**Answer kiosk with touchscreen for a large mosque**

**Who and why**
- Pilgrims ask the same questions all day and staff are few. The kiosk answers by touch or voice, or opens a video call.
- An integrator adds the software and installs the kiosks in the mosque's halls. About 40 a year.

**What it is**
- A free-standing kiosk robot without arms or drive.
- It should look like a slender minaret: white and gold, crowned by a gold crescent with a white disc.

**Must fit**
- 32 inch portrait touch display, bought in, VESA 200 x 200 with M6.
- Display area between 700 and 1,650 mm above the floor.
- At most 2,250 mm high and 600 mm wide, and 450 mm from wall to front.
- At most 75 kg. Staff move it over level, polished stone without lifting; two people carry it over sills.
- Normal place: back to a flat wall without skirting. Wall fixings are allowed there.
- 230 V, at most 120 W, from a BS 1363 outlet to its left. Wired network and 5 GHz radio.

**Loads**
- Finger: 20 N.
- Crowd, once installed: 128 N at 1,435 mm, from any side.
- A foot on top of the base: 800 N.
- Away from the wall it stands unaided on a 10 degree slope, facing any way, also while being serviced.

**Use and service**
- Indoors, dusty, up to 35 °C, running all day.
- The power switch is in reach with the kiosk at its wall.
- Computer, camera and loudspeakers are changed on site without removing the outer covering, and are locked away from the public.
- Electrical safety to IEC 62368-1.

## Design

**What the limits decide**

Heights are from the floor. y runs from the column's axis toward the wall. The parts add up to about 65 kg; to be safe I carry only 57 kg, or 559 N, through the balance sums.

The worst moment is the crowd's: 128 N x 1.435 m = 184 N m. The weight cannot hold that on a base under 600 mm wide, so the wall must help. Away from the wall, the 10 degree slope sizes the base.

| Choice | Options | Result |
|---|---|---|
| Plan | Full round, radius 258 | 516 mm deep, over the 450 limit |
| | Flat cabinet | Fits, but is no minaret |
| | **Half round, flat back** | Fits, and the back gives a plane for service |
| Support | Closed skirt | One more large shell and its tool |
| | One post | Sideways moment and twist all go through one small joint |
| | **Two posts, 226 mm apart** | Sideways moment becomes push and pull |
| Stability | Bolted to the floor | Staff cannot move it |
| | **Heavy wheeled base, wall buffers, tethers** | Stands alone, and the wall takes the crowd |

**Fitting a flat screen into a tapering column**

The glass is 442 x 748 mm. At mid-screen the body's radius is 251 mm, and a flat cut 100 mm ahead of the axis is 2 x √(251² − 100²) = 460 mm wide. Its 6 mm edge rounding leaves about 5 mm beside the glass.

The body tapers, so an upright flat would narrow toward the top and the glass would overhang the rounding there. Leaning the flat back by 2 degrees keeps its width nearly constant. With its middle at 1,135 mm, the display area runs from 786 to 1,484 mm.

**Standing without the wall**

The base plate is 25 mm steel, 28.5 kg, and runs on behind its cover as a low heel to y = 130. Six braked castors stand under it. I estimate the centre of mass at y = −40 and 467 mm high.

Each margin runs from that centre to the line through two swivels, less the 22 mm castor trail, so every wheel is turned the worst way.

| Way | Margin, mm | Slope | Tips at a push at 1,435 mm of |
|---|---|---|---|
| Forward | 143 | 17 degrees | 56 N |
| Backward | 132 | 16 degrees | 51 N |
| Sideways | 128 | 15 degrees | 50 N |

The last castor pair, at y = 114, earns the heel. With the mass where it is, the pair at y = 17 would leave only 35 mm behind the centre, or 4 degrees. A 40 mm steel counterweight under the rear draws the centre down and back.

**Standing in a crowd**

Four rubber buffers bear on the wall at y = 132 and take a push on the screen. Two short wire tethers hold against a pull.

- Forward, after the slack is taken up, the weight returns 559 x 0.130 = 73 N m. The other 111 N m, at eyes 1,613 mm high, need 69 N, or 44 N in each slanting tether.
- Sideways, one tether carries about 76 N.

Each eye is designed for 85 N.

**From screen to floor**

The display hangs on two cross rails between leaning 25 x 25 x 2 aluminium tubes. These are welded into a 6 mm deck and a 3 mm top plate. If the tubes took the whole 128 N as cantilevers, each would see 128 x 795 / 2 = 51 N m, which is 41 MPa on about 1,230 mm³, against a yield strength of about 105 MPa for welded 6061.

Below the deck, each 60 x 2 steel post sees 128 x 1,344 / 2 = 86 N m, or 17 MPa on 5,114 mm³, against 235 MPa for S235. Under a 20 N finger the posts let the screen move about 0.2 mm.

A foot presses on the cover, then on a 12 mm plate under it, then on gussets beside the posts. The formed cover itself carries little.

Near a front corner, one castor takes the whole foot, 82 kg. On an uneven floor it also takes up to 55 % of the kiosk, 36 kg, which makes 118 kg. A light 35 kg castor would be loaded more than three times over, so I use a low heavy-duty type rated 120 kg, with a 22 mm wide tyre between 3 mm cheeks. Its trail stays at 22 mm: a longer one would cut the tipping margins and swing the pedals into the counterweight.

**Making 40 a year**

That volume carries forming tools for the shells, but no injection moulds. Bowl, body and dome open toward the back with 3 degrees of draft. The lips of bowl and dome lie on the free side of the sheet, so they are routed to size.

| Pieces | Material | Process |
|---|---|---|
| Base plate, counterweight | S235 | Laser or flame cut, drilled |
| Posts; flanges and gussets; caps | S235 | Sawn; laser cut; turned; then welded, end faces machined |
| Bowl, body, dome | ABS V0, 3 mm | Vacuum formed, routed, painted |
| Base cover | ABS, 3 mm | Same |
| Tread plate | ABS, 12 mm | Routed |
| Deck, top plate, rails, tray, bar | Aluminium 5052 | Laser cut, bent where flanged |
| Uprights | Aluminium 6061 | Sawn, welded |
| Rear panel, door | Aluminium 6061 | Laser cut, powder coated |
| Bands; side frames | Brass C260 | Rolled strip; bent rod |
| Crescent, disc, carrier | Acrylic | Laser cut |
| Camera mask, filter frame | PA12 | Powder printed |
| Port rims | ABS | Turned |

Shells are fixed through small blocks bonded inside them. Each screw floats 1.9 mm every way in an 8 mm hole, which absorbs forming error and growth with warmth.

**Power, heat and leads**

Display, computer, amplifier and fans draw at most 45 + 36 + 18 + 3.6 = 103 W at 12 V, from a bought 150 W supply. To stay within 120 W at the outlet, that supply must be at least 86 % efficient.

Carrying off 120 W with a 10 K rise takes 120 / (1.2 x 1,005 x 10) = 0.010 m³/s. Air enters through a filter low in the back and leaves by two 80 mm fans at the head of the door. The fan rotors are the only driven axes: 0.003 N m at 2,500 rpm is 0.8 W each, and each unit is rated 1.8 W.

Mains parts stay at the foot of the tray and on the socket panel below it. The leads of loudspeakers, fans and network run along its sides. The fan leads cross the hinges in a slack bow. Each earth lug has its own stud or screw. The cord leaves on the left, and the switch sits on that side in the 98 mm gap to the wall.

**Building and opening it**

1. Fit castors, counterweight and posts to the base plate; slide the cover down the posts.
2. Screw the bowl under the deck and the deck to the posts.
3. Add rails, sensor bar and the fitted-out tray.
4. Slide the body shell on from the front. Hang the display in its keyholes and tighten it through holes in the tray.
5. Add camera and speakers from behind, then dome, back and emblem.

The locked door covers a 340 x 810 mm opening. Computer, camera and speakers all come out through it.

**Check against the brief**

- Size: met. 2,003 high, 538 wide, and 401 from the wall to the front brake pedals.
- Mass: met at the estimated 65 kg, which leaves 10 kg for feet and grips. The castors allow them only 4 kg, as (120 − 82) / 0.55 = 69 kg; a heavier kiosk needs castors of a higher rating. Weigh the first unit.
- Display height and VESA mount: met.
- 10 degree slope: met by estimate, 15 degrees at worst with the door shut and just under 15 with it open. Confirm on a tilt table.
- Finger, 20 N: met; free-standing it tips at 50 N.
- Crowd, 128 N: met by calculation with both tethers hooked. With one alone, a forward pull loads it to about 87 N, over its 85. The bought kit of eyes, ropes and wall fixings is rated 70 kg, or 687 N, nearly eight times that pull. Test on the wall.
- Foot, 800 N: not shown yet. 118 kg on a castor rated 120 kg leaves under 2 %, on an estimated mass and share, so castors of a higher rating must go in before release. Then test cover, tread plate and castors together, also near a front corner.
- 120 W, 35 °C, dust, running all day and IEC 62368-1: to be tested. The fans' flow through a dusty filter has to be worked out first.
- White and gold look, outlet on the left, network, radio, switch reach (about 70 mm in from the column's edge, in the 98 mm gap), locked service: met.
- Moving: met on level floors. The 40 mm wheels do not climb sills.
- Carrying over sills: missed, and to be tested with grips. It is about 33 kg a person, and there are no handles. Two removable grips must go on the deck, above the centre of mass; the bowl needs openings for them, covered when the grips are off. How the grips pass their load into the 6 mm deck, and how a cover fits the bowl's round bead, has to be worked out.

Not acceptable yet:
- Free-standing, it does not bear a push of 13 % of its weight (73 N at 57 kg) at 1,435 mm. That needs a wider foot, which would show. Fold-out feet must widen its stand to 0.13 x 1,435 = 187 mm from the centre of mass on every side whenever it leaves the wall; they also hold the rim load below. How they fold away clear of the swinging castors has to be worked out. The model that follows has neither feet nor grips yet, and both must be in it before release.

Weak spots:
- 800 N at the extreme side rim, 100 mm outside the wheel line, gives 80 N m against 72 and would tip it free-standing. The rounded shoulder offers no foothold there, but this stays open until the fold-out feet are in.
- The heel ends 2 mm short of the wall's face, so a skirting would foul it.
- On an uneven floor, six castors do not all bear equally.

design.py (build123d, millimetres) builds the pieces and their assembly, and ends with product, the parts list, where each made piece names the folder of its shop programs. Its other words: bodies: what moves as one, the first standing still; joins: how the copies of a body hold; joints: a tree, each at 0 in the pose drawn; after: joints that move first; holds_by: the pair that keeps a setting, or hand, or load; stops: copies that meet at the end of a range; rolls: how it runs on the floor; cables: drawn only; order: each copy with the way it comes from, and how far; show: about six seconds of the product at work; along: threaded on before the wire is fixed; yearly: how many are made in a year; spec: the ratings, loads, sizes and flows of such a product; drives: what moves each axis. Part 1 of 3:

FILE: design.py
"""Minaret answer kiosk: a half-round column with a 32 inch touch screen, on two posts and six braked castors."""

import math
from functools import cache

from build123d import *


# ---- Plan: the column's axis is x = y = 0, and its flat back lies behind the axis
BACK = 30
WALL = 3  # formed ABS
DRAFT = 3  # the flanks open toward the back
FLARE = 1.9  # what the draft adds to a radius at the back
GLUE, TAPE = 0.15, 0.2  # bond lines
SEAM = 0.15  # by which a trimmed rim stays clear of its neighbour
EDGE_BREAK = 0.3  # the chamfer on base plate, rear panel and door; it is milled, but left undrawn
GRIP = 0.04  # by which a plug is larger than its socket
CLEAR = {3: 3.4, 4: 4.5, 6: 6.6, 8: 9}  # clearance holes by thread
CLINCH_HOLE = {3: 4.2, 4: 5.4, 6: 8.7}  # for self-clinching nuts and standoffs
PILOT = {2.9: 2.3, 4.2: 3.3}  # for screws that form their thread in plastic
CLEAT_HOLE, CLEAT_WASHER = 8, (14, 1)  # a cleat's screw floats 1.9 every way, for the 0.5 % of a formed shell and its growth with the warmth

# ---- Castors: x, y of the swivel, and the way in which the wheel trails
CASTORS = [(-95, -205, 88), (95, -205, 25), (-186, 17, 240), (186, 17, 170),
           (-95, 114, 270), (95, 114, 270)]  # the last pair stands at the edge of the base's heel
CASTOR_H, WHEEL_D, TYRE_W, HUB_D, TRAIL = 66, 40, 22, 30, 22
STEM_D, STEM_L = 12, 15  # M12 x 15
PEDAL_PIVOT, PEDAL_RIVET, PEDAL_SWING = (40, 47), (25, 46), 20

# ---- Base and posts
BASE_R, BASE_T = 244, 25  # the plate is as thick as its band is high
BASE_TOP = CASTOR_H + BASE_T
HEEL, HEEL_R = 130, 100  # the plate runs on behind its cover, so that the castors stand all round the column's weight
COVER_H, COVER_R, COVER_SHOULDER, COVER_EDGE = 149, BASE_R - 0.6, 72, 8  # its flanks have the draft of the shells
COVER_CLEAT_ANGLES = (0, -32, -148, 180)
TREAD_R, TREAD_BACK, TREAD_T = 170, 12, 12  # under the cover's top: it takes a foot's weight to the gussets
BALLAST, BALLAST_Y, BALLAST_TONGUE, BALLAST_T = (232, 62), 14, (52, 112), 40  # hangs under the plate, clear of the swinging pedals
BALLAST_SCREWS, BALLAST_HOLE = [(-50, BALLAST_Y), (50, BALLAST_Y)], 12
BALLAST_Z = CASTOR_H - BALLAST_T
POST_D, POST_WALL, POST_HOLE, POST_SINK = 60, 2, 62, 10
POSTS = [(-113, -60), (113, -60)]
FLANGE_D, FLANGE_T, FLANGE_CIRCLE = 110, 7, 88
GUSSET_W, GUSSET_TOP, GUSSET_T = 22, 14, 6
BASE_EARTH, BASE_EARTH_DEPTH, BUSH_D, BUSH_H = (-190, -95), 10, 8, 62  # the earth lead leaves its post under the cover
CAP_D, CAP_H, CAP_COLLAR_D, CAP_COLLAR_H, CAP_SPIGOT, CAP_CHAMFER = 52, 12, 57, 1, 8, 0.8  # its weld lies within the post's diameter
CAP_PILOT_D, CAP_PILOT_H, CAP_LEAD_IN, CAP_BORE, CAP_CIRCLE, POST_FLOAT = 16, 8, 2, 10, 40, 3

# ---- Shells: corners of the half section as (r, z, corner radius); z = 0 is the seam, and what lies past the lip is trimmed off
BODY_Z, BODY_H, BODY_R, BODY_TAPER, BODY_EDGE = 681, 961, 258, 0.9, 6
DOME_Z = BODY_Z + BODY_H
BOWL_SEAT, DOME_SEAT = 243, 200
LIP, BOWL_LIP, DOME_LIP, BODY_PLAY = 10, 252, 237, 1  # the body laps over a lip at each end, 2.9 clear of it, with room to grow
LIP_STOCK, LEDGE = 0.5, 0.5  # each lip and its ledge lie on the free side of the sheet, so they are routed to size
BOWL = [(0, -194, 0), (149, -194, 270), (231, -77.5, 3), (BOWL_SEAT, -75, 7), (BOWL_SEAT, -42.5, 3), (251, -41.5, 5),
        (252, -31, 3), (267, -28, 12), (267, -5, 11), (BOWL_LIP + LIP_STOCK, -LEDGE, 3), (BOWL_LIP + LIP_STOCK, 18, 0), (0, 54, 0)]
DOME = [(0, -54, 0), (DOME_LIP + LIP_STOCK, -18, 0), (DOME_LIP + LIP_STOCK, LEDGE, 3), (249, 3.5, 10), (249, 31, 15), (229, 33, 3), (227.5, 47, 11),
        (DOME_SEAT, 49.5, 3), (DOME_SEAT, 81, 7), (190, 85, 4), (127, 193, 210), (0, 193, 0)]
BAND_H, BAND_T, BASE_BAND_T = 25, 1.2, 2
BAND_EDGE = 0.4  # the radius of the strip's edges
# Each band: inside radius, thickness, the draft of its tails, and the y at which they end
BASE_BAND = (BASE_R + TAPE, BASE_BAND_T, 0, BACK - COVER_EDGE)
BOWL_BAND, DOME_BAND = ((seat + TAPE, BAND_T, DRAFT, BACK - 1) for seat in (BOWL_SEAT, DOME_SEAT))
BASE_BAND_Z, BOWL_BAND_Z, DOME_BAND_Z = 67, 610, 1695
CLEAT_W, CLEAT_H, CLEAT_REACH, CLEAT_TAIL = 14, 20, 9, 8
LONG_REACH = 16  # of the cleats under deck and top plate: their washers lie well inside the edge and the dome's lip
BODY_CLEAT_HEIGHTS = (100, 370, 640, 910)
BOWL_CLEAT_SPOTS = [(260, -60), (120, -200)]  # each cleat lies behind the wall at the point nearest to this
DOME_CLEAT_SPOTS = [(215, 65), (110, 190)]
DECK_CLEAT_H, DECK_CLEAT_ANGLES, TOP_CLEAT_ANGLES = 25, (-15, -90, -165), (-25, -155)

# ---- Front: heights are along the leaning screen, from its middle; depths are behind the flat of the shell
SCREEN_Y, SCREEN_Z, LEAN = -100, 1135, 2
SCOOP_FOOT, SCOOP_HEAD = 51, 887
CHIN = [(-300, 18, 0), (-175, 30, 200)]  # corners (y, z, radius) of the scoop under the screen
BROW = [(-160, 928, 200), (-300, 957, 0)]
GLASS, GLASS_R, GLASS_FACE, ACTIVE = (442, 748), 14, 5, (393, 698)
MODULE, WINDOW, WINDOW_R, PAN_DEPTH = (416, 720), (424, 732), 4, 24
WINDOW_H, DROP = 2, 6  # the display is hung in keyholes, so the window has room above it
GASKET_T, GLASS_GAP, SPEAKER_GAP = 4, 2.7, 3
VESA = 200  # VESA MIS-F 200 x 200, M6
PORT_H, PORT_XS, PORT_D, PORT_RIM_D, PORT_HOLE = 403, (-176.5, -130.5, 130.5, 176.5), 25, 31, 31.3
PORT_FLANGE_D, PORT_FLANGE_T, PORT_BORE, PORT_PROUD, MESH_T = 37, 2, 23, 0.3, 0.8
SLOT, SLOT_H, LENS_PITCH, LENS_D, LAMP_PITCH, LAMP_D = (57, 10), 392, 18, 6, 46, 4.6
MASK_FLANGE, MASK_T, MASK_BOSS_D, MASK_BOSS_H, CAMERA_PITCH = (88, 20), 2, 7, 10, 76
MIC_Z, MIC_D = 1634, 3
MIC_BOOT, MIC_NOTCH = (14, 7), (20, 7)
TRIM_L, TRIM_W, TRIM_ROD, TRIM_CORNER, TRIM_ANGLE = 628, 50, 3, 12, 12.5
CRESCENT_R, CRESCENT_Z, HOLLOW_R, DISC_D, DISC_AT, FINIAL_T = 82, 1921, 68.5, 111, (17, 12.5), 8
CARRIER_R, CARRIER_T, CARRIER_TONGUE, CARRIER_SCREWS, SLEEVE_D = 76, 6, (70, 150), (-110, -136), 6

# ---- Frame
DECK_Z, DECK_R, DECK_T, DECK_BEND, DECK_FLANGE, DECK_SCREW_Z = 640, 240, 6, 9, (380, 38), 668
DECK_EARTHS = [(0, -70), (-30, -60)]
TOP_R, TOP_FRONT, TOP_T, TOP_FLANGE, TOP_SCREW_Z = 238, -222, 3, (440, 30), 1613  # its flange takes the tethers' pull
TOP_Z = DOME_Z - LIP - TOP_T
FRAME_SCREW_XS = (-130, -35, 35, 130)
TUBE, TUBE_WALL, TUBE_R, UPRIGHT_X, FRAME_DEPTH, SOCKET_PLAY = 25, 2, 3, 155, 40, 0.2
RAIL, RAIL_T, RAIL_FLANGE, KEYHOLE_D = (340, 48), 2, 15, 12
RAIL_HEIGHTS = (DROP - VESA / 2, DROP + VESA / 2)
BETWEEN_UPRIGHTS = 2 * UPRIGHT_X - TUBE - 10
RIVET_NUT_D, RIVET_NUT_FLANGE = 6, 0.8
BAR_W, BAR_FOOT, BAR_HEAD, BAR_T, BAR_SCREW_HEIGHTS = 334, 428, 468, 2, (437, 459)  # it lies above the camera, whose screws stay open to the door
SPACER_D, SPACER_BORE, SPACER_L = 7.1, 5.1, 8  # hold the bar off the uprights, so that the speaker plates pass between
SPEAKER, SPEAKER_SCREWS, CONE_D = (84, 40), (96, 24), 25
SPEAKER_XS = (sum(PORT_XS[:2]) / 2, sum(PORT_XS[2:]) / 2)
SPEAKER_PLATE, SPEAKER_TAB, SPEAKER_TAB_X, TAB_SCREW_PITCH = (110, 38), (34, 62), 123, 18
SPEAKER_SLIDE = 67  # inward, until the plate clears its upright and comes out through the door
MIC_BOARD_AT, MIC_BOARD_PITCH, LINE_OUT_X = (0, 440), 60, 18
ANTENNAS = [(-70, -90), (70, -90)]

# ---- Back, as seen from behind
PANEL_T, DOOR_T, SEAL_GAP, SEAL_T = 2, 1.5, 2, 3
OPENING, OPENING_R, DOOR, DOOR_Z, DOOR_SWING = (340, 810), 20, (364, 834), 1175, 110  # from the foot of the tray to above camera and speakers
STIFFENER, STIFFENER_WALL, STIFFENER_L, STIFFENER_X = 20, 1.5, 780, 105
HINGE_X, HINGE_OUT, HINGE_HEIGHTS, HINGE_PITCH, HINGE_FIXED, HINGE_MOVING = -186, 15, (-320, 0, 320), 24, -17, 26
LOCK_X, LOCK_D, LOCK_FLATS = 135, 19, 16
DOOR_STUD, DOOR_SADDLE, PANEL_STUDS = (-125, -375), (-125, 250), [(-70, 730), (-120, 735)]
BUFFER_X, BUFFER_D, BUFFER_L, BUFFER_STEM = 80, 30, 100, (20, 70)  # keep heel, plug, switch, filter and finial off the wall
TETHER_X, TETHER_SAG = 205, 20  # an eye 40 inside each edge, in sight and in reach of the fingers; hook and rope hang slack by this angle
FANS, FAN, FAN_T, FAN_PITCH, FAN_OPENING = [(-45, 350), (45, 350)], 80, 25, 71.5, 76  # on the door
INTAKE_Z, INTAKE, FILTER, FILTER_T, FILTER_PITCH = 570, (140, 56), (152, 66), 6, 176
PORT_PANEL_AT, PORT_PANEL, PORT_PANEL_T, PORT_WINDOW, PORT_SCREWS = (105, 718), (254, 54), 2, (214, 42), (234, 30)
SWITCH_X, SWITCH_CUT = 83, (22, 30)  # outermost, where a hand reaches it at the wall
INLET_X, INLET_CUT, INLET_PITCH = 35, (27.5, 31.5), 36  # IEC 60320 C14 with fuse drawer
LAN_X, LAN_CUT, COUPLER_PITCH = -5, (17, 15), 28  # RJ45
PORT_STUDS = [(-30 - 20 * k, -8) for k in range(4)]  # the first takes the incoming earth alone
WALL_PLUG_AT = (-610, 50)

# ---- Equipment tray, as seen from behind
SHEET_T, TRAY_W, TRAY_FOOT, TRAY_HEAD, TRAY_FLANGE, TRAY_SCREW_HEIGHTS = 1.5, 334, -350, 230, 14, (-330, -60, 210)
LINE_FILTER_AT, TERMINALS_AT, EAR_PITCH, TRAY_STUDS = (42, -280), (-25, -280), 48, [(20, -325), (-5, -325)]
SUPPLY_AT, SUPPLY, SUPPLY_EARS = (25, -178), (159, 97, 30), [(-76, 42), (76, -42)]
COMPUTER_AT, COMPUTER, COMPUTER_SCREWS = (0, 150), (136, 126, 40), (148, 60)
TOP_PORTS = {"antenna 1": -58, "touch": -38, "video": -14, "camera": 12, "microphone": 34, "antenna 2": 58}
LOW_PORTS = {"network": -48, "service": -25, "supply": 5, "sound": 45}
PORT_LEVEL, PLUG_L = 16, 26
NOSES = {"USB": (12, 4.5), "HDMI": (14, 4.5), "RJ45": (11.7, 8), "DC": (5.5, 5.5), "Audio": (3.5, 3.5)}
PORT_KINDS = {"touch": "USB", "video": "HDMI", "camera": "USB", "microphone": "USB", "network": "RJ45", "service": "USB", "supply": "DC", "sound": "Audio"}
BOARD_T, BOARD_R, BOARD_MARGIN, STANDOFF_L = 1.6, 3, 5, 10
POWER_BOARD_AT, POWER_BOARD = (-52, -45), (100, 70)
POWER_PLUGS = {"in": (-22, -26), "display": (-33, 26), "computer": (-17, 26), "amplifier": (-1, 26), "fan 1": (16, 27), "fan 2": (30, 27)}
AMP_BOARD_AT, AMP_BOARD, AMP_SCREWS = (60, -45), (91.4, 68.6), (83.8, 61)
AMP_SOCKETS = {"DC": (-26, 9, 11), "Audio": (28, 12, 6)}  # x, width and height, at its upper edge; neither plug fits the other's socket
AMP_TERMINALS, AMP_TERMINAL = {"left": 8, "right": -8}, (8, 10, 10)  # a pair of screw terminals for each speaker, at its outer edge
HAND_HOLE, HAND_HOLE_D = (-108, 42), 60  # over the supply socket of the display
FAN_RISER_X, FAN_RISER_HEAD = -150, 130  # the fans' leads rise beside the hinges
FAN_BOW_X, FAN_BOW_HEIGHTS = -80, (160, 230)  # their slack for the open door, between the last clip on the tray and the one on the door
SADDLES = [(-111, -160), (-111, -280), (118, 55), (118, 190), (105, -310), (FAN_RISER_X, -10), (FAN_RISER_X, FAN_RISER_HEAD)]
DISPLAY_BOARDS = {"backlight": (70, 10, 120, 90), "timing": (-70, 0, 50, 110), "video": (-105, 300, 110, 60), "touch": (100, 320, 60, 24)}

LOW = (Align.CENTER, Align.CENTER, Align.MIN)
FLIP = Rot(0, 180, 0)


def tan(degrees):
    return math.tan(math.radians(degrees))


def polar(r, degrees, about=(0, 0)):
    return about[0] + r * math.cos(math.radians(degrees)), about[1] + r * math.sin(math.radians(degrees))


def grid(size, about=(0, 0)):
    """The corners of a rectangle; a side of 0 leaves two."""
    return sorted({(about[0] + i * size[0] / 2, about[1] + j * size[1] / 2) for i in (-1, 1) for j in (-1, 1)})


def bolt_circle(d, about=(0, 0)):
    return [polar(d / 2, 45 + 90 * k, about) for k in range(4)]


def board_holes(size, about=(0, 0)):
    return grid([s - 2 * BOARD_MARGIN for s in size], about)


def body_radius(z):
    return BODY_R - z * tan(BODY_TAPER)


def flat_y(z):
    """The flat of the body shell, z above its lower rim."""
    return SCREEN_Y + (BODY_Z + z - SCREEN_Z) * tan(LEAN)


def grown(corners, by):
    """The corners of an anticlockwise outline, moved outward; those on the axis stay on it."""
    out = []
    for a, (x, y, radius), b in zip(corners[-1:] + corners, corners, corners[1:] + corners[:1]):
        u, v = Vector(x - a[0], y - a[1]).normalized(), Vector(b[0] - x, b[1] - y).normalized()
        shift = Vector(u.Y + v.Y, -u.X - v.X) * by / (1 + u.dot(v))
        out.append((x and x + shift.X, y + shift.Y, radius and radius + by * math.copysign(1, u.cross(v).Z)))
    return out


def flared(profile, by=FLARE):
    """A shell's section at the back, where the draft has grown it; the ledge at the seam keeps its height."""
    return [(x + by, z, radius) if abs(z) < LIP else corner for (x, z, radius), corner in zip(profile, grown(profile, by))]


def rounded(corners):
    """A face through corners (x, y, radius)."""
    with BuildSketch(mode=Mode.PRIVATE) as outline:
        Polygon(*[c[:2] for c in corners], align=None)
        for x, y, radius in corners:
            if radius:
                fillet(outline.vertices().sort_by_distance((x, y, 0))[0], radius)
    return outline.sketch.face()


def plan(r, back, draft=0):
    """The half-round plan: an arc in front, and two straight flanks to y = back."""
    (x, y), tail = polar(r, -draft), r * math.hypot(1, tan(draft)) + back * tan(draft)
    with BuildSketch(mode=Mode.PRIVATE) as outline:
        with BuildLine():
            ThreePointArc((-x, y), (0, -r), (x, y))
            Polyline((x, y), (tail, back), (-tail, back), (-x, y))
        make_face()
    return outline.sketch.face()


def rim_spot(profile, spot, z):
    """(x, z, direction) of the inside of a shell's rear rim, nearest to a point outside it."""
    inside = rounded(grown(flared(profile), -WALL)).outer_wire().closest_points(Vector(*spot))[0]
    return inside.X, inside.Y + z, math.degrees(math.atan2(spot[1] - inside.Y, spot[0] - inside.X))


# ---- Frames of reference: x across, y up, z out of the face
SCREEN = Pos(0, SCREEN_Y, SCREEN_Z) * Rot(90 - LEAN, 0, 0)
BEHIND = Location(Plane((0, BACK, 0), x_dir=(-1, 0, 0), z_dir=(0, 1, 0)))
DOOR_OUT = PANEL_T + SEAL_GAP + DOOR_T
DOOR_FACE = BEHIND * Pos(0, DOOR_Z, DOOR_OUT)
PORT_FACE = BEHIND * Pos(*PORT_PANEL_AT, PANEL_T + PORT_PANEL_T)
BAR_DEPTH = FRAME_DEPTH - RIVET_NUT_FLANGE - SPACER_L
BAR_FACE = SCREEN * Pos(0, 0, -BAR_DEPTH)
BAR_BACK = BAR_FACE * Pos(0, 0, -BAR_T)
RAIL_DEPTH = FRAME_DEPTH - RIVET_NUT_FLANGE - RAIL_T
RAIL_FACE = SCREEN * Pos(0, 0, -RAIL_DEPTH)
TRAY = SCREEN * FLIP * Pos(0, 0, FRAME_DEPTH + TUBE + RIVET_NUT_FLANGE + SHEET_T)
PAN = SCREEN * Pos(0, 0, -PAN_DEPTH)

# ---- Sizes and patterns that follow from those above
POST_Z = BASE_TOP - POST_SINK
POST_L = DECK_Z - CAP_H - POST_Z
TREAD_Z = BASE_TOP + COVER_H - WALL - GLUE - TREAD_T
GUSSET_H = TREAD_Z - BASE_TOP - FLANGE_T
UPRIGHT_DEPTH = FRAME_DEPTH + TUBE / 2
UPRIGHT_ENDS = [(z - SCREEN_Z) * math.hypot(1, tan(LEAN)) + UPRIGHT_DEPTH * tan(LEAN) for z in (DECK_Z, TOP_Z + TOP_T)]
SCOOP = [*CHIN, (flat_y(SCOOP_FOOT), SCOOP_FOOT, 30), (flat_y(SCOOP_HEAD), SCOOP_HEAD, 35), *BROW]
MESH_SEAT, PORT_FRONT = PORT_D + 2 * GLUE, GLUE + WALL + PORT_PROUD
CAP_SPIGOT_D = POST_D - 2 * POST_WALL - 0.4
CURVED_GLUE = GLUE + 0.1  # on a hollow wall the bond is thinnest at the cleat's edges
RIM = ([(body_radius(z) + FLARE - WALL, BODY_Z + z, BODY_TAPER, GLUE) for z in BODY_CLEAT_HEIGHTS]
       + [(*rim_spot(profile, s, z), gap) for profile, spots, z in ((BOWL, BOWL_CLEAT_SPOTS, BODY_Z), (DOME, DOME_CLEAT_SPOTS, DOME_Z)) for s, gap in zip(spots, (GLUE, CURVED_GLUE))])
RIM_CLEATS = [(polar(-CLEAT_REACH - gap, a, (side * x, z)), a) for x, z, way, gap in RIM for side, a in ((1, way), (-1, 180 - way))]
COVER_CLEATS = [(polar(COVER_R - WALL - CLEAT_REACH - CURVED_GLUE, a), a) for a in COVER_CLEAT_ANGLES]
DECK_CLEATS = [(polar(BOWL_SEAT - WALL - LONG_REACH - CURVED_GLUE, a), a) for a in DECK_CLEAT_ANGLES]
TOP_CLEATS = [(polar(body_radius(TOP_Z - BODY_Z) - WALL - LONG_REACH - CURVED_GLUE, a), a) for a in TOP_CLEAT_ANGLES]
CASTOR_HOLES = [(x, y) for x, y, _ in CASTORS]
FLANGE_HOLES = [p for post in POSTS for p in bolt_circle(FLANGE_CIRCLE, post)]
CAP_HOLES = [p for post in POSTS for p in bolt_circle(CAP_CIRCLE, post)]
FRAME_HOLES = [(x, z) for z in (DECK_SCREW_Z, TOP_SCREW_Z) for x in FRAME_SCREW_XS]
BUFFER_HOLES = [(x, z) for z in (DECK_SCREW_Z, TOP_SCREW_Z) for x in (-BUFFER_X, BUFFER_X)]
TETHER_HOLES = grid((2 * TETHER_X, 0), (0, TOP_SCREW_Z))
FAN_HOLES = [p for fan in FANS for p in grid((FAN_PITCH,) * 2, fan)]
HINGE_HOLES = [p for h in HINGE_HEIGHTS for p in grid((0, HINGE_PITCH), (HINGE_X + HINGE_FIXED, DOOR_Z + h))]
LEAF_HOLES = [p for h in HINGE_HEIGHTS for p in grid((0, HINGE_PITCH), (HINGE_X + HINGE_MOVING, h))]
PORT_PANEL_HOLES = grid(PORT_SCREWS, PORT_PANEL_AT)
FILTER_HOLES = grid((FILTER_PITCH, 0), (0, INTAKE_Z))
CARRIER_HOLES = [(0, CRESCENT_Z + z) for z in CARRIER_SCREWS]
PANEL_NUTS = PORT_PANEL_HOLES + FILTER_HOLES + CARRIER_HOLES
INLET_HOLES = grid((INLET_PITCH, 0), (INLET_X, 0))
COUPLER_HOLES = grid((0, COUPLER_PITCH), (LAN_X, 0))
TRAY_HOLES, RAIL_HOLES, BAR_HOLES = ([(x, h) for h in heights for x in (-UPRIGHT_X, UPRIGHT_X)] for heights in (TRAY_SCREW_HEIGHTS, RAIL_HEIGHTS, BAR_SCREW_HEIGHTS))
EAR_HOLES = [p for at in (LINE_FILTER_AT, TERMINALS_AT) for p in grid((0, EAR_PITCH), at)] + [(SUPPLY_AT[0] + x, SUPPLY_AT[1] + y) for x, y in SUPPLY_EARS]
BOARD_HOLES = board_holes(POWER_BOARD, POWER_BOARD_AT) + grid(AMP_SCREWS, AMP_BOARD_AT)
SPEAKER_HOLES = [p for x in SPEAKER_XS for p in grid(SPEAKER_SCREWS, (x, PORT_H))]
TAB_HOLES = [p for side in (-1, 1) for p in grid((TAB_SCREW_PITCH, 0), (side * SPEAKER_TAB_X, BAR_SCREW_HEIGHTS[0]))]
CAMERA_HOLES, LENSES, LAMPS = (grid((pitch, 0)) for pitch in (CAMERA_PITCH, LENS_PITCH, LAMP_PITCH))
MIC_BOARD_HOLES = grid((MIC_BOARD_PITCH, 0), MIC_BOARD_AT)
TRIM_R = body_radius(SCREEN_Z - BODY_Z) + TRIM_ROD / 2 + 0.05
TRIM_SPAN = 2 * math.degrees(math.asin(TRIM_W / 2 / TRIM_R))
TRIM_END = [("BEND", 90, TRIM_CORNER), ("TURN", -90), ("BEND", TRIM_SPAN, TRIM_R - TRIM_CORNER / tan(TRIM_SPAN / 2)), ("TURN", 90), ("BEND", 90, TRIM_CORNER)]
TRIM_SIDE = TRIM_L - 2 * TRIM_CORNER
TRIM_PATH = [("FEED", 40), *TRIM_END, ("FEED", TRIM_SIDE), *TRIM_END, ("FEED", TRIM_SIDE - 41)]
TRIM_START = dict(start=(TRIM_W / 2, TRIM_SIDE / 2 - 40, 0), heading=(0, 1, 0), toward=(-1, 0, tan(TRIM_SPAN / 2)))


# ---- Features that several pieces share
def block(w, h, z0, z1, at=(0, 0), r=0, mode=Mode.ADD):
    """Adds or cuts a block from z0 to z1 in the part that is being built."""
    with BuildSketch(Plane.XY.offset(z0), mode=Mode.PRIVATE) as outline:
        with Locations(at):
            RectangleRounded(w, h, r) if r else Rectangle(w, h)
    extrude(outline.sketch, z1 - z0, dir=(0, 0, 1), mode=mode)


def rod(d, z0, z1, *spots, mode=Mode.ADD):
    """Adds or cuts upright rounds from z0 to z1 in the part that is being built."""
    with BuildSketch(Plane.XY.offset(z0), mode=Mode.PRIVATE) as outline:
        with Locations(*(spots or [(0, 0)])):
            Circle(d / 2)
    extrude(outline.sketch, z1 - z0, dir=(0, 0, 1), mode=mode)


def holes(d, spots):
    """Cuts round holes in the sketch that is being drawn."""
    with Locations(*spots):
        Circle(d / 2, mode=Mode.SUBTRACT)


def flange(t, r, width, height):
    """A flange that bends up from y = 0 of a sheet, on an inside radius r."""
    section = rounded([(-t, 0, 0), (r + t, 0, r + t), (r + t, height, 0), (r, height, 0), (r, t, r), (-t, t, 0)])
    return Solid.extrude(Plane.YZ.offset(-width / 2) * section, (width, 0, 0))


@cache
def half_round(name, by, past=-SEAM):
    """The bowl's or the dome's form, grown by `by`, and running `past` the back."""
    profile = {"bowl": BOWL, "dome": DOME}[name]
    meridian = Rot(0, 0, -DRAFT) * (Plane.XZ * rounded(grown(profile, by)))
    rim = Plane.XZ.offset(-BACK - past) * rounded(grown(flared(profile, FLARE + past * tan(DRAFT)), by))
    with BuildPart(mode=Mode.PRIVATE) as form:
        loft([meridian, rim], ruled=True)
        mirror(about=Plane.YZ)
        revolve(meridian, -Axis.Z, 180 - 2 * DRAFT)
    return form.part


def lip_waste(r):
    """What the router takes off round a lip of radius r, above its ledge at z = 0."""
    with BuildPart(mode=Mode.PRIVATE) as waste:
        with BuildSketch():
            add(plan(r + 2 * LIP, 2 * BACK, DRAFT))
            add(plan(r, 3 * BACK, DRAFT), mode=Mode.SUBTRACT)
        extrude(amount=2 * LIP)
    return waste.part


def body_form(by, past=-SEAM, over=-BODY_PLAY, edge=BODY_EDGE):
    """The body's form with its scoop, grown by `by`, running `past` the back and `over` both rims."""
    with BuildPart(mode=Mode.PRIVATE) as form:
        extrude(Pos(0, 0, -over) * plan(body_radius(-over) + by, 3 * BACK, DRAFT), BODY_H + 2 * over, dir=(0, 0, 1), taper=BODY_TAPER)
        split(bisect_by=Plane.XZ.offset(-BACK - past))
        extrude(Plane.YZ * rounded(grown(SCOOP, -by)), 2 * BODY_R, both=True, mode=Mode.SUBTRACT)
        fillet(form.edges(Select.NEW), edge + by)
    return form.part


def cover_form(by, past=-SEAM):
    """The base cover's form, grown by `by`, and running `past` its rim."""
    r, top, slope = COVER_R + by, COVER_H + by, tan(DRAFT)
    section = Plane.XZ * rounded([(0, -past, 0), (r + past * slope, -past, 0), (r - top * slope, top, COVER_SHOULDER + by), (0, top, 0)])
    with BuildPart(mode=Mode.PRIVATE) as form:
        extrude(section, 2 * BACK, dir=(0, 1, 0))
        mirror(about=Plane.YZ)
        revolve(section, -Axis.Z, 180)
        split(bisect_by=Plane((0, BACK + by, 0), z_dir=(0, -1, -slope)))
        fillet(form.faces().sort_by(Axis.Y)[-1].edges().filter_by(lambda e: e.center().Z > 1), COVER_EDGE + by)
    return form.part


def band_run(r, t, draft, back):
    """The middle line of a band: where it starts, its heading, the way it bends, and the length of a tail."""
    root, heading = Vector(*polar(r + t / 2, -draft), BAND_H / 2), Vector(*polar(1, -90 - draft))
    tail = (root.Y - back) / heading.Y
    return root - heading * tail, heading, Vector(*polar(1, 180 - draft)), tail


def band(r, t, draft, back):
    """A round-edged strip, rolled round the plan between two straight tails."""
    start, heading, toward, tail = band_run(r, t, draft, back)
    root = start + heading * tail
    with BuildPart() as strip:
        with BuildLine() as middle:
            Line(start, root)
            ThreePointArc(root, (0, -r - t / 2, root.Z), (-root.X, root.Y, root.Z))
            Line((-root.X, root.Y, root.Z), (-start.X, start.Y, start.Z))
        with BuildSketch(Plane(start, x_dir=toward, z_dir=heading)):
            RectangleRounded(t, BAND_H, BAND_EDGE)
        sweep(path=middle.wire())
    return strip.part


def cleat(draft, height=CLEAT_H, reach=CLEAT_REACH):
    """A block that a jig presses by its mitred end onto the open shell; once the bond has cured, a plate is screwed to it."""
    with BuildPart() as piece:
        with BuildSketch(Plane.XZ):
            Polygon((-CLEAT_TAIL, 0), (-CLEAT_TAIL, -height), (reach - height * tan(draft), -height), (reach, 0), align=None)
        extrude(amount=CLEAT_W / 2, both=True)
        Hole(PILOT[4.2] / 2)
    return piece.part


def upright_sockets(z, t):
    """Cuts the openings that take the leaning uprights in the sketch of a plate, t thick, at height z."""
    y = flat_y(z + t / 2 - BODY_Z) + UPRIGHT_DEPTH * math.hypot(1, tan(LEAN))
    with Locations(*grid((2 * UPRIGHT_X, 0), (0, y))):
        RectangleRounded(TUBE + 2 * SOCKET_PLAY, TUBE + 2 * SOCKET_PLAY + t * tan(LEAN), TUBE_R, mode=Mode.SUBTRACT)


def square_tube(size=TUBE, wall=TUBE_WALL):
    with BuildSketch(mode=Mode.PRIVATE) as section:
        RectangleRounded(size, size, TUBE_R)
        RectangleRounded(size - 2 * wall, size - 2 * wall, TUBE_R - wall, mode=Mode.SUBTRACT)
    return section.sketch.face()


def foam_frame(outer, inner, r, t, rise=0):
    with BuildPart() as frame:
        with BuildSketch():
            RectangleRounded(*outer, r)
            with Locations((0, rise)):
                RectangleRounded(*inner, WINDOW_R, mode=Mode.SUBTRACT)
        extrude(amount=t)
    return frame.part


# ---- Base and posts
def make_base_plate():
    with BuildPart() as plate:
        with BuildSketch() as outline:
            add(plan(BASE_R, HEEL))
            fillet(outline.vertices().group_by(Axis.Y)[-1], HEEL_R)
            holes(POST_D + 0.8, POSTS)
            holes(STEM_D, CASTOR_HOLES)
            holes(8, FLANGE_HOLES)
            holes(10, BALLAST_SCREWS)
            holes(CLEAT_HOLE, [at for at, _ in COVER_CLEATS])
        extrude(amount=BASE_T)
        with Locations((*BASE_EARTH, BASE_T)):
            CounterBoreHole(3.3 / 2, 2, BASE_EARTH_DEPTH, BASE_EARTH_DEPTH + 3)
    return plate.part


def make_ballast_plate():
    with BuildPart() as plate:
        with BuildSketch() as outline:
            with Locations((0, BALLAST_Y)):
                Rectangle(*BALLAST)
                Rectangle(*BALLAST_TONGUE, align=(Align.CENTER, Align.MIN))
            fillet(outline.vertices(), 10)
            holes(BALLAST_HOLE, BALLAST_SCREWS)
        extrude(amount=BALLAST_T)
    return plate.part


def make_post():
    with BuildPart() as post:
        with BuildSketch():
            Circle(POST_D / 2)
            Circle(POST_D / 2 - POST_WALL, mode=Mode.SUBTRACT)
        extrude(amount=POST_L)
        with BuildSketch(Plane.YZ):
            with Locations((0, BUSH_H)):
                Circle(BUSH_D / 2)
        extrude(amount=POST_D, mode=Mode.SUBTRACT)
    return post.part


def make_post_flange():
    with BuildPart() as ring:
        with BuildSketch():
            Circle(FLANGE_D / 2)
            Circle(POST_D / 2 + 0.15, mode=Mode.SUBTRACT)
            holes(CLEAR[8], bolt_circle(FLANGE_CIRCLE))
        extrude(amount=FLANGE_T)
    return ring.part


def make_gusset():
    with BuildPart() as gusset:
        with BuildSketch():
            Polygon((5, 0), (GUSSET_W, 0), (GUSSET_W, 8), (GUSSET_TOP, GUSSET_H), (0, GUSSET_H), (0, 5), align=None)
        extrude(amount=GUSSET_T)
    return gusset.part


def make_post_cap():
    with BuildPart() as cap:
        Cylinder(CAP_D / 2, CAP_H, align=LOW)
        rod(CAP_COLLAR_D, 0, CAP_COLLAR_H)
        rod(CAP_SPIGOT_D, -CAP_SPIGOT, 0)
        rod(CAP_PILOT_D, CAP_H, CAP_H + CAP_PILOT_H)
        chamfer(cap.edges().sort_by(Axis.Z)[0], CAP_CHAMFER)
        chamfer(cap.edges().sort_by(Axis.Z)[-1], CAP_LEAD_IN)
        Hole(CAP_BORE / 2)
        with Locations(*bolt_circle(CAP_CIRCLE)):
            Hole(3)
    return cap.part


def make_base_cover():
    with BuildPart() as cover:
        add(cover_form(0))
        add(cover_form(-WALL, past=1), mode=Mode.SUBTRACT)
        with Locations(*POSTS):
            Hole(POST_HOLE / 2)
    return cover.part


def make_base_band():
    return band(*BASE_BAND)


def make_tread_plate():
    with BuildPart() as plate:
        with BuildSketch() as outline:
            add(plan(TREAD_R, TREAD_BACK))
            fillet(outline.vertices().group_by(Axis.Y)[-1], 8)
            holes(POST_HOLE, POSTS)
        extrude(amount=TREAD_T)
    return plate.part


# ---- Frame
def make_deck():
    with BuildPart() as deck:
        with BuildSketch():
            add(plan(DECK_R, BACK - DECK_T - DECK_BEND))
            with Locations((0, -155)):
                SlotOverall(230, 80, mode=Mode.SUBTRACT)
            with Locations((0, -24)):
                SlotOverall(150, 36, mode=Mode.SUBTRACT)
            holes(CAP_PILOT_D + 0.5, POSTS[:1])
            with Locations(POSTS[1]):
                SlotCenterToCenter(POST_FLOAT, CAP_PILOT_D + 0.5, mode=Mode.SUBTRACT)
            with Locations(*CAP_HOLES):
                SlotCenterToCenter(POST_FLOAT, 7, mode=Mode.SUBTRACT)
            upright_sockets(DECK_Z, DECK_T)
            holes(CLEAT_HOLE, [at for at, _ in DECK_CLEATS])
            holes(4, DECK_EARTHS)
        extrude(amount=DECK_T)
        add(Pos(0, BACK - DECK_T - DECK_BEND) * flange(DECK_T, DECK_BEND, *DECK_FLANGE))
        with BuildSketch(Plane.XZ.offset(-BACK)):
            with Locations(*[(x, DECK_SCREW_Z - DECK_Z) for x in FRAME_SCREW_XS]):
                Circle(2)
            with Locations(*grid((2 * BUFFER_X, 0), (0, DECK_SCREW_Z - DECK_Z))):
                Circle(3)
        extrude(amount=DECK_T, mode=Mode.SUBTRACT)
    return deck.part


def make_top_plate():
    with BuildPart() as plate:
        with BuildSketch():
            add(plan(TOP_R, BACK - 2 * TOP_T))
            with Locations((0, -155)):
                SlotOverall(280, 70, mode=Mode.SUBTRACT)
            with Locations((0, -35)):
                SlotOverall(240, 60, mode=Mode.SUBTRACT)
            with Locations((0, TOP_FRONT)):
                Rectangle(TOP_R, TOP_R, align=(Align.CENTER, Align.MAX), mode=Mode.SUBTRACT)
            upright_sockets(TOP_Z, TOP_T)
            holes(6.5, ANTENNAS)
            holes(CLEAT_HOLE, [at for at, _ in TOP_CLEATS])
        extrude(amount=TOP_T)
        add(Pos(0, BACK - 2 * TOP_T, TOP_T) * FLIP * flange(TOP_T, TOP_T, *TOP_FLANGE))
        with BuildSketch(Plane.XZ.offset(-BACK)):
            with Locations(*[(x, TOP_SCREW_Z - TOP_Z) for x in FRAME_SCREW_XS]):
                Circle(CLINCH_HOLE[4] / 2)
            with Locations(*[(x, z - TOP_Z) for x, z in BUFFER_HOLES[2:] + TETHER_HOLES]):
                Circle(CLINCH_HOLE[6] / 2)
        extrude(amount=TOP_T, mode=Mode.SUBTRACT)
    return plate.part


def make_upright():
    foot, head = UPRIGHT_ENDS
    with BuildPart() as tube:
        extrude(Plane.XZ.offset(-foot + 5) * square_tube(), head - foot + 10, dir=(0, 1, 0))
        split(bisect_by=Plane((0, foot, 0), z_dir=(0, 1, tan(LEAN))))
        split(bisect_by=Plane((0, head, 0), z_dir=(0, -1, -tan(LEAN))))
        rod(RIVET_NUT_D, 0, TUBE, *[(0, h) for h in RAIL_HEIGHTS + BAR_SCREW_HEIGHTS], mode=Mode.SUBTRACT)
        rod(RIVET_NUT_D, -TUBE, 0, *[(0, h) for h in TRAY_SCREW_HEIGHTS], mode=Mode.SUBTRACT)
    return tube.part


def make_cross_rail():
    """A channel with two keyholes for the display's screws; it fits either way up."""
    with BuildPart() as rail:
        with BuildSketch():
            RectangleRounded(RAIL[0], RAIL[1] - 4 * RAIL_T, 3)
            with Locations(*grid((VESA, 0))):
                Circle(KEYHOLE_D / 2, mode=Mode.SUBTRACT)
                SlotCenterToCenter(2 * DROP, CLEAR[6], rotation=90, mode=Mode.SUBTRACT)
            holes(CLEAR[4] + 1, grid((2 * UPRIGHT_X, 0)))
        extrude(amount=RAIL_T)
        for turn in (0, 180):
            add(Rot(0, 0, turn) * Pos(0, RAIL[1] / 2 - 2 * RAIL_T) * flange(RAIL_T, RAIL_T, BETWEEN_UPRIGHTS, RAIL_FLANGE))
    return rail.part


def make_equipment_tray():
    flat, middle = TRAY_HEAD - TRAY_FOOT - 4 * SHEET_T, (TRAY_HEAD + TRAY_FOOT) / 2
    with BuildPart() as tray:
        with BuildSketch():
            with Locations((0, middle)):
                RectangleRounded(TRAY_W, flat, 3)
            holes(CLEAR[4] + 1, TRAY_HOLES)
            holes(18, grid((VESA, VESA)))
            holes(CLINCH_HOLE[3], EAR_HOLES + BOARD_HOLES)
            holes(CLINCH_HOLE[4], grid(COMPUTER_SCREWS, COMPUTER_AT))
            holes(4, TRAY_STUDS)
            holes(HAND_HOLE_D, [HAND_HOLE])
        extrude(amount=SHEET_T)
        for turn in (0, 180):
            add(Pos(0, middle, SHEET_T) * Rot(0, 0, turn) * Pos(0, flat / 2) * FLIP * flange(SHEET_T, SHEET_T, BETWEEN_UPRIGHTS, TRAY_FLANGE))
    return tray.part


def make_sensor_bar():
    with BuildPart() as bar:
        with BuildSketch():
            with Locations((0, (BAR_FOOT + BAR_HEAD) / 2)):
                RectangleRounded(BAR_W, BAR_HEAD - BAR_FOOT, 6)
            holes(SPACER_D, BAR_HOLES)
            holes(CLINCH_HOLE[4], TAB_HOLES)
            holes(CLINCH_HOLE[3], MIC_BOARD_HOLES)
        extrude(amount=BAR_T)
    return bar.part


def make_speaker_plate():
    """Carries one speaker, and is screwed to the sensor bar from behind by its tab; turned over, it serves the other side."""
    with BuildPart() as plate:
        with BuildSketch() as outline:
            with Locations((SPEAKER_XS[1], PORT_H)):
                Rectangle(*SPEAKER_PLATE)
            with Locations((SPEAKER_TAB_X, PORT_H - SPEAKER_PLATE[1] / 2)):
                Rectangle(*SPEAKER_TAB, align=(Align.CENTER, Align.MIN))
            fillet(outline.vertices(), 3)
            holes(CLINCH_HOLE[3], SPEAKER_HOLES[4:])
            holes(CLEAR[4] + 1, TAB_HOLES[2:])
        extrude(amount=BAR_T)
    return plate.part


# ---- Shells and their trim
def make_bowl():
    with BuildPart() as bowl:
        add(half_round("bowl", 0))
        add(half_round("bowl", -WALL), mode=Mode.SUBTRACT)
        split(bisect_by=Plane.XY.offset(LIP), keep=Keep.BOTTOM)
        add(Pos(0, 0, -LEDGE) * lip_waste(BOWL_LIP), mode=Mode.SUBTRACT)
        with Locations(*POSTS):
            Hole(POST_HOLE / 2)
    return bowl.part


def make_dome():
    with BuildPart() as dome:
        add(half_round("dome", 0))
        add(half_round("dome", -WALL), mode=Mode.SUBTRACT)
        split(bisect_by=Plane.XY.offset(SEAM - LIP))
        add(Pos(0, 0, LEDGE) * FLIP * lip_waste(DOME_LIP), mode=Mode.SUBTRACT)
        with BuildSketch(Plane.XZ.offset(DOME_LIP)):
            with Locations((0, -LIP)):
                RectangleRounded(MIC_NOTCH[0], 2 * MIC_NOTCH[1], 3)
        extrude(amount=2 * WALL, both=True, mode=Mode.SUBTRACT)
    return dome.part


def make_body_shell():
    with BuildPart() as shell:
        add(body_form(0))
        add(body_form(-WALL, past=1, over=1), mode=Mode.SUBTRACT)
        with BuildSketch(Plane(Pos(0, 0, -BODY_Z) * SCREEN)):
            with Locations((0, WINDOW_H)):
                RectangleRounded(*WINDOW, WINDOW_R)
            with Locations(*[(x, PORT_H) for x in PORT_XS]):
                Circle(PORT_HOLE / 2)
            with Locations((0, SLOT_H)):
                SlotOverall(*SLOT)
        extrude(amount=2 * WALL, both=True, mode=Mode.SUBTRACT)
        with BuildSketch(Plane.XZ.offset(body_radius(MIC_Z - BODY_Z))):
            with Locations((0, MIC_Z - BODY_Z)):
                Circle(MIC_D / 2)
        extrude(amount=2 * WALL, both=True, mode=Mode.SUBTRACT)
    return shell.part


def make_rim_cleat():
    return cleat(DRAFT)


def make_deck_cleat():
    return cleat(0, DECK_CLEAT_H, LONG_REACH)


def make_top_cleat():
    return cleat(-BODY_TAPER, reach=LONG_REACH)


def make_bowl_band():
    return band(*BOWL_BAND)


def make_dome_band():
    return band(*DOME_BAND)


def make_side_frame():
    at, heading, toward = (Vector(v) for v in TRIM_START.values())
    section, toward, path = Plane(at, z_dir=heading), toward.normalized(), []
    for word, size, *radius in TRIM_PATH:
        if word == "FEED":
            path.append(Edge.make_line(at, at + heading * size))
        elif word == "TURN":
            toward = toward.rotate(Axis((0, 0, 0), heading), size)
        else:
            turn, centre = Axis((0, 0, 0), heading.cross(toward)), at + toward * radius[0]
            path.append(Edge.make_three_point_arc(*(centre + (at - centre).rotate(turn, a) for a in (0, size / 2, size))))
            heading, toward = heading.rotate(turn, size), toward.rotate(turn, size)
        at = path[-1] @ 1
    with BuildPart() as frame:
        with BuildSketch(section):
            Circle(TRIM_ROD / 2)
        sweep(path=Wire(path))
    return frame.part


def make_port_rim():
    with BuildPart() as rim:
        Cylinder(PORT_RIM_D / 2, PORT_FRONT, align=LOW)
        chamfer(rim.edges().sort_by(Axis.Z)[-1], PORT_PROUD)
        rod(PORT_FLANGE_D, -PORT_FLANGE_T, 0)
        with Locations((0, 0, PORT_FRONT)):
            CounterBoreHole(PORT_BORE / 2, MESH_SEAT / 2, MESH_T)
    return rim.part


def make_port_mesh():
    with BuildPart() as mesh:
        with BuildSketch():
            Circle(PORT_D / 2)
            holes(2, [(0, 0)] + [polar(3.2 * ring, 60 * k / ring) for ring in (1, 2, 3) for k in range(6 * ring)])
        extrude(amount=MESH_T)
    return mesh.part


def make_camera_mask():
    """Its nose fills the slot, its flange is bonded behind the shell, and its bosses carry the camera."""
    seat = -WALL - GLUE - MASK_T
    with BuildPart() as mask:
        with BuildSketch():
            SlotOverall(SLOT[0] - 0.5, SLOT[1] - 0.5)
        extrude(amount=seat)
        block(*MASK_FLANGE, seat, seat + MASK_T, r=4)
        rod(MASK_BOSS_D, seat - MASK_BOSS_H, seat, *CAMERA_HOLES)
        rod(PILOT[2.9], seat - MASK_BOSS_H, seat, *CAMERA_HOLES, mode=Mode.SUBTRACT)
        rod(LENS_D + 0.5, seat, 0, *LENSES, mode=Mode.SUBTRACT)
        rod(LAMP_D + 0.5, seat, 0, *LAMPS, mode=Mode.SUBTRACT)
    return mask.part


def make_glass_gasket():
    return foam_frame([s - 2 for s in GLASS], WINDOW, GLASS_R - 1, GASKET_T, rise=WINDOW_H)


def make_speaker_gasket():
    with BuildPart() as gasket:
        with BuildSketch():
            Circle(PORT_FLANGE_D / 2)
            Circle(CONE_D / 2, mode=Mode.SUBTRACT)
        extrude(amount=GASKET_T)
    return gasket.part


def make_crescent():
    with BuildPart() as crescent:
        with BuildSketch() as outline:
            Circle(CRESCENT_R)
            holes(2 * HOLLOW_R, [DISC_AT])
            fillet(outline.vertices(), 0.6)  # blunt horns
        extrude(amount=FINIAL_T)
    return crescent.part


def make_medallion():
    with BuildPart() as disc:
        Cylinder(DISC_D / 2, FINIAL_T, align=LOW)
    return disc.part


def make_finial_carrier():
    with BuildPart() as carrier:
        with BuildSketch() as outline:
            Circle(CARRIER_R)
            Rectangle(*CARRIER_TONGUE, align=(Align.CENTER, Align.MAX))
            fillet(outline.vertices().filter_by(lambda v: v.Y < -1), 10)
            holes(SLEEVE_D + 0.3, [(0, z) for z in CARRIER_SCREWS])
        extrude(amount=CARRIER_T)
    return carrier.part


# ---- Back
def make_rear_panel():
    inset = 0.5
    with BuildPart() as panel:
        with BuildSketch():
            Polygon((0, BODY_Z - LIP), *[(body_radius(z) + FLARE - inset, BODY_Z + z) for z in (-LIP, BODY_H + LIP)], (0, DOME_Z + LIP), align=None)
            add(Pos(0, BODY_Z) * rounded(grown(flared(BOWL), -inset)))
            add(Pos(0, DOME_Z) * rounded(grown(flared(DOME), -inset)))
            mirror(about=Plane.YZ)
            with Locations((0, DOOR_Z)):
                RectangleRounded(*OPENING, OPENING_R, mode=Mode.SUBTRACT)
            with Locations(PORT_PANEL_AT):
                RectangleRounded(*PORT_WINDOW, 3, mode=Mode.SUBTRACT)
            with Locations((0, INTAKE_Z)), GridLocations(0, INTAKE[1] / 4, 1, 4):
                SlotOverall(INTAKE[0], 9, mode=Mode.SUBTRACT)
            holes(CLEAT_HOLE, [at for at, _ in RIM_CLEATS])
            holes(CLEAR[4] + 1, FRAME_HOLES)
            holes(CLEAR[4], HINGE_HOLES)
            holes(CLINCH_HOLE[4], PANEL_NUTS)
            holes(CLEAR[6] + 1, BUFFER_HOLES + TETHER_HOLES)
            holes(4, PANEL_STUDS)
        extrude(amount=PANEL_T)
    return panel.part

def make_service_door():
    with BuildPart() as door:
        with BuildSketch(mode=Mode.PRIVATE) as lock_hole:
            with Locations((LOCK_X, 0)):
                Circle(LOCK_D / 2 + 0.15)
                Rectangle(LOCK_FLATS + 0.3, 2 * LOCK_D, mode=Mode.INTERSECT)
        with BuildSketch():
            RectangleRounded(*DOOR, 12)
            add(lock_hole.sketch, mode=Mode.SUBTRACT)
            for x, z in FANS:
                for rise in range(-32, 33, 8):
                    with Locations((x, z + rise)):
                        SlotOverall(round(math.sqrt(FAN_OPENING**2 - 4 * rise**2)), 4.5, mode=Mode.SUBTRACT)
            holes(CLEAR[4], FAN_HOLES + LEAF_HOLES)
            holes(4, [DOOR_STUD])
        extrude(amount=DOOR_T)
    return door.part


def make_door_stiffener():
    with BuildPart() as tube:
        extrude(Plane.XZ * square_tube(STIFFENER, STIFFENER_WALL), STIFFENER_L / 2, both=True)
    return tube.part


def make_door_seal():
    return foam_frame([s - 2 for s in DOOR], [s + 2 for s in OPENING], 11, SEAL_T)


def make_port_panel():
    with BuildPart() as panel:
        with BuildSketch():
            RectangleRounded(*PORT_PANEL, 4)
            for x, cut in ((INLET_X, INLET_CUT), (SWITCH_X, SWITCH_CUT), (LAN_X, LAN_CUT)):
                with Locations((x, 0)):
                    RectangleRounded(*cut, 0.5, mode=Mode.SUBTRACT)
            holes(CLEAR[4], grid(PORT_SCREWS))
            holes(CLEAR[3], INLET_HOLES + COUPLER_HOLES)
            holes(4, PORT_STUDS)
        extrude(amount=PORT_PANEL_T)
    return panel.part


def make_air_filter():
    with BuildPart() as mat:
        with BuildSketch():
            RectangleRounded(*FILTER, 4)
        extrude(amount=FILTER_T)
    return mat.part


def make_filter_frame():
    with BuildPart() as frame:
        with BuildSketch():
            RectangleRounded(FILTER[0] + 6, FILTER[1] + 6, 7)
        extrude(amount=FILTER_T + 2)
        chamfer(frame.edges().group_by(Axis.Z)[-1], 1)
        with BuildSketch():
            SlotCenterToCenter(FILTER_PITCH, 16)
            holes(CLEAR[4] + 0.3, grid((FILTER_PITCH, 0)))
        extrude(amount=3)
        block(FILTER[0] + 1, FILTER[1] + 1, 0, FILTER_T, r=4.5, mode=Mode.SUBTRACT)
        with BuildSketch():
            with GridLocations(INTAKE[0] / 14, 0, 14, 1):
                SlotOverall(INTAKE[1], 7, rotation=90)
        extrude(amount=FILTER_T + 2, mode=Mode.SUBTRACT)
    return frame.part


def make_power_board():
    with BuildPart() as board:
        with BuildSketch():
            RectangleRounded(*POWER_BOARD, BOARD_R)
            holes(3.2, board_holes(POWER_BOARD))
        extrude(amount=BOARD_T)
    return board.part


# ---- Bought: castor, about its swivel axis, on the floor, trailing toward +x
AXLE = (TRAIL, WHEEL_D / 2)
FORK_IN, FORK_OUT, CROWN_Z = 12.5, 15.5, 54


def make_castor_stem():
    with BuildPart() as stem:
        with BuildSketch(Plane.XY.offset(CASTOR_H)):
            RegularPolygon(9.5, 6, major_radius=False)
        extrude(amount=-4)
        rod(STEM_D, CASTOR_H, CASTOR_H + STEM_L)
        rod(32, CROWN_Z + 5, CASTOR_H - 4)
        rod(8, CROWN_Z - 4, CROWN_Z + 5)
        rod(20, CROWN_Z - 4, CROWN_Z - 0.05)
    return stem.part


def make_castor_fork():
    cheek = rounded([(-6, CROWN_Z + 2, 0), (-6, 48, 0), (TRAIL + 3, 3, 8), (32, 36, 6), (46, 42, 4), (46, CROWN_Z + 2, 0)])
    with BuildPart() as fork:
        extrude(Plane.XZ * cheek, FORK_OUT, both=True)
        rod(34, CROWN_Z - 7, CROWN_Z + 4.95)
        block(70, 2 * FORK_IN, 0, CROWN_Z, at=(35, 0), mode=Mode.SUBTRACT)
        rod(2 * FORK_IN + 2, CROWN_Z - 12, CROWN_Z, mode=Mode.SUBTRACT)
        Hole(4.05)
        with BuildSketch(Plane.XZ):
            with Locations(AXLE):
                Circle(3)
            with Locations(PEDAL_PIVOT, PEDAL_RIVET):
                Circle(2)
        extrude(amount=FORK_OUT, both=True, mode=Mode.SUBTRACT)
    return fork.part


def castor_pin(d, head_d, head_h):
    with BuildPart() as pin:
        Cylinder(head_d / 2, 2 * (FORK_OUT + head_h))
        fillet(pin.edges().filter_by(GeomType.CIRCLE), head_h * 0.8)
        rod(2 * head_d, -FORK_OUT, FORK_OUT, mode=Mode.SUBTRACT)
        rod(d, -FORK_OUT, FORK_OUT)
    return pin.part


def make_wheel_hub():
    with BuildPart() as hub:
        Cylinder(HUB_D / 2, TYRE_W + 1)
        for side in (-1, 1):
            rod(HUB_D - 7, side * 6, side * TYRE_W, mode=Mode.SUBTRACT)
        Cylinder(6, 2 * FORK_IN - 0.4)
        Hole(3.04)
    return hub.part


def make_tyre():
    with BuildPart() as tyre:
        Cylinder(WHEEL_D / 2, TYRE_W)
        fillet(tyre.edges().filter_by(GeomType.CIRCLE), 4)
        Hole(HUB_D / 2)
    return tyre.part


def make_brake_pedal():
    x, z = PEDAL_PIVOT
    shoe = (Vector(*polar(WHEEL_D / 2 + 2, 25, AXLE)) - Vector(x, z)).rotate(Axis.Z, PEDAL_SWING)
    with BuildPart() as pedal:
        with BuildSketch(Plane.XZ):
            with Locations(PEDAL_PIVOT):
                Circle(4.5)
                Polygon((0, 0), (22, -11), (23, -8.5), (6, CROWN_Z - z), (4, CROWN_Z - z), align=None)
                SlotCenterPoint(shoe / 2, shoe, 4)
                Circle(2.04, mode=Mode.SUBTRACT)
        extrude(amount=FORK_IN - 0.2, both=True)
    return pedal.part


# ---- Bought: touch display, with z = 0 on the flat of the shell
def make_touch_screen():
    with BuildPart() as glass:
        block(*[s + 10 for s in ACTIVE], 1, GLASS_FACE - 1)
    return glass.part


def make_display_bezel():
    with BuildPart() as bezel:
        block(*GLASS, GLASS_GAP, GLASS_FACE, r=GLASS_R)
        chamfer(bezel.edges().group_by(Axis.Z)[-1], 0.6)
        block(*MODULE, -12, GLASS_GAP, r=2)
        block(MODULE[0] - 2, MODULE[1] - 2, -12, 1, mode=Mode.SUBTRACT)
        block(*[s + 13 for s in ACTIVE], 0, GLASS_FACE - 0.8, mode=Mode.SUBTRACT)
        block(*ACTIVE, 0, GLASS_FACE, mode=Mode.SUBTRACT)
    return bezel.part


def make_lcd_panel():
    with BuildPart() as panel:
        block(MODULE[0] - 2, MODULE[1] - 2, -9, 1)
    return panel.part


def make_display_pan():
    with BuildPart() as pan:
        block(MODULE[0] - 2, MODULE[1] - 2, -PAN_DEPTH, -9)
        chamfer(pan.edges().group_by(Axis.Z)[0], 8)
        for h in (-290, -VESA / 2, VESA / 2, 220):
            block(360, 30, -PAN_DEPTH - 3, -PAN_DEPTH, at=(0, h), r=12)
        for spot in grid((VESA, VESA)):
            block(24, 20, -RAIL_DEPTH, -PAN_DEPTH, at=spot, r=2)
        rod(6, -RAIL_DEPTH, -RAIL_DEPTH + 13, *grid((VESA, VESA)), mode=Mode.SUBTRACT)
        rod(6, -PAN_DEPTH - 4, -PAN_DEPTH, *[p for x, h, *size in DISPLAY_BOARDS.values() for p in board_holes(size, (x, h))])
    return pan.part


# The socket on a board of the display: its kind, and its mouth with z out of it
DISPLAY_SOCKETS = {"video": ("HDMI", Pos(DISPLAY_BOARDS["video"][2] / 2, 0, -9) * Rot(0, 90, 0) * Rot(0, 0, 90)),
                   "touch": ("USB", Pos(0, -DISPLAY_BOARDS["touch"][3] / 2, -9) * Rot(90, 0, 0)),
                   "backlight": ("DC", Pos(38, 32, -16) * FLIP)}


def display_board(name, *parts):
    """A board behind the pan, with its parts as (x, y, width, length, height)."""
    sockets = [mouth * plug(kind, 0) for board, (kind, mouth) in DISPLAY_SOCKETS.items() if board == name]
    with BuildPart() as board:
        block(*DISPLAY_BOARDS[name][2:], -4 - BOARD_T, -4, r=2)
        for x, y, w, h, high in parts:
            block(w, h, -4 - BOARD_T - high, -4 - BOARD_T, at=(x, y))
        for socket in sockets:
            add(socket, mode=Mode.SUBTRACT)
    return board.part


# ---- Bought: sound, sight and radio
def make_speaker():
    depth = BAR_DEPTH + BAR_T - WALL - PORT_FLANGE_T - SPEAKER_GAP
    with BuildPart() as box:
        block(SPEAKER_SCREWS[0] + 8, SPEAKER_SCREWS[1] + 8, 0, 1.6, r=4)
        block(*SPEAKER, 0, depth, r=4)
        rod(CLEAR[3], 0, 2, *grid(SPEAKER_SCREWS), mode=Mode.SUBTRACT)
        with Locations(*[(x, 0, depth - 6) for x, _ in grid((PORT_XS[1] - PORT_XS[0], 0))]):
            Cone(5, CONE_D / 2, 6, align=LOW, mode=Mode.SUBTRACT)
    return box.part


CAMERA_DEPTH = WALL + GLUE + MASK_T + MASK_BOSS_H + BOARD_T
CAMERA_NOSE = BOARD_T + MASK_BOSS_H - 0.5


def make_camera():
    with BuildPart() as camera:
        block(CAMERA_PITCH + 8, 16, 0, BOARD_T, r=2)
        block(SLOT[0] + 5, SLOT[1] + 4, BOARD_T, CAMERA_NOSE, r=3)
        rod(LENS_D, CAMERA_NOSE, CAMERA_DEPTH, *LENSES)
        rod(4, CAMERA_DEPTH - 0.4, CAMERA_DEPTH, *LENSES, mode=Mode.SUBTRACT)
        block(10, 6, -5, 0, at=(0, 5))
        rod(3.2, 0, BOARD_T, *CAMERA_HOLES, mode=Mode.SUBTRACT)
    return camera.part


def make_camera_lamp():
    with BuildPart() as lamp:
        rod(LAMP_D, CAMERA_NOSE, CAMERA_DEPTH)
    return lamp.part


def make_microphone():
    with BuildPart() as boot:
        rod(MIC_D - 2 * GLUE, -WALL - GLUE, -0.3)
        block(*MIC_BOOT, -WALL - GLUE - 2, -WALL - GLUE, at=(0, 1), r=1)
        rod(6, -15, -WALL - GLUE - 2)
        rod(1.5, -9, 0, mode=Mode.SUBTRACT)
    return boot.part


def make_microphone_board():
    with BuildPart() as board:
        block(MIC_BOARD_PITCH + 8, 24, 0, BOARD_T, r=2)
        block(9, 9, BOARD_T, BOARD_T + 1, at=(14, 0))
        for socket in ((0, -9), (0, 9), (LINE_OUT_X, -9)):
            block(10, 6, BOARD_T, BOARD_T + 5, at=socket)
        rod(3.2, 0, BOARD_T, *grid((MIC_BOARD_PITCH, 0)), mode=Mode.SUBTRACT)
    return board.part


def make_antenna():
    with BuildPart() as antenna:
        rod(8, 20, 108)
        fillet(antenna.edges().sort_by(Axis.Z)[-1], 3)
        rod(11, 0, 20)
        rod(6, -9, 0)
    return antenna.part


# ---- Bought: fan, with z = 0 on the face that blows out
def make_fan_frame():
    with BuildPart() as frame:
        for z in (0, FAN_T - 4):
            block(FAN, FAN, z, z + 4, r=4)
        rod(FAN - 0.4, 0, FAN_T)
        rod(8, 0, FAN_T, *grid((FAN_PITCH,) * 2))
        Hole(FAN_OPENING / 2 + 0.5)
        block(FAN - 1, 3, 0, 2.5)
        block(3, FAN - 1, 0, 2.5)
        rod(32, 0, 3)
        rod(27, 3, 17)
        rod(3.06, 3, 17, mode=Mode.SUBTRACT)
        with Locations(*grid((FAN_PITCH,) * 2)):
            Hole(CLEAR[4] / 2)
    return frame.part


def make_fan_rotor():
    with BuildPart() as rotor:
        with Locations((0, 0, 13.5)), PolarLocations(26, 7):
            Box(23, 24, 1.2, rotation=(40, 0, 0))
        rod(FAN_OPENING - 1, 0, FAN_T, mode=Mode.INTERSECT)
        rod(34, 4, FAN_T - 2)
        rod(28, 4, 17.1, mode=Mode.SUBTRACT)
        rod(3, 3.1, 18)
    return rotor.part


# ---- Bought: door fittings; the hinge lies about its pin, the lock on the door's outer face
HINGE_L, KNUCKLE_D, LEAF_TOP, HINGE_THREAD = 40, 10, -1, 7
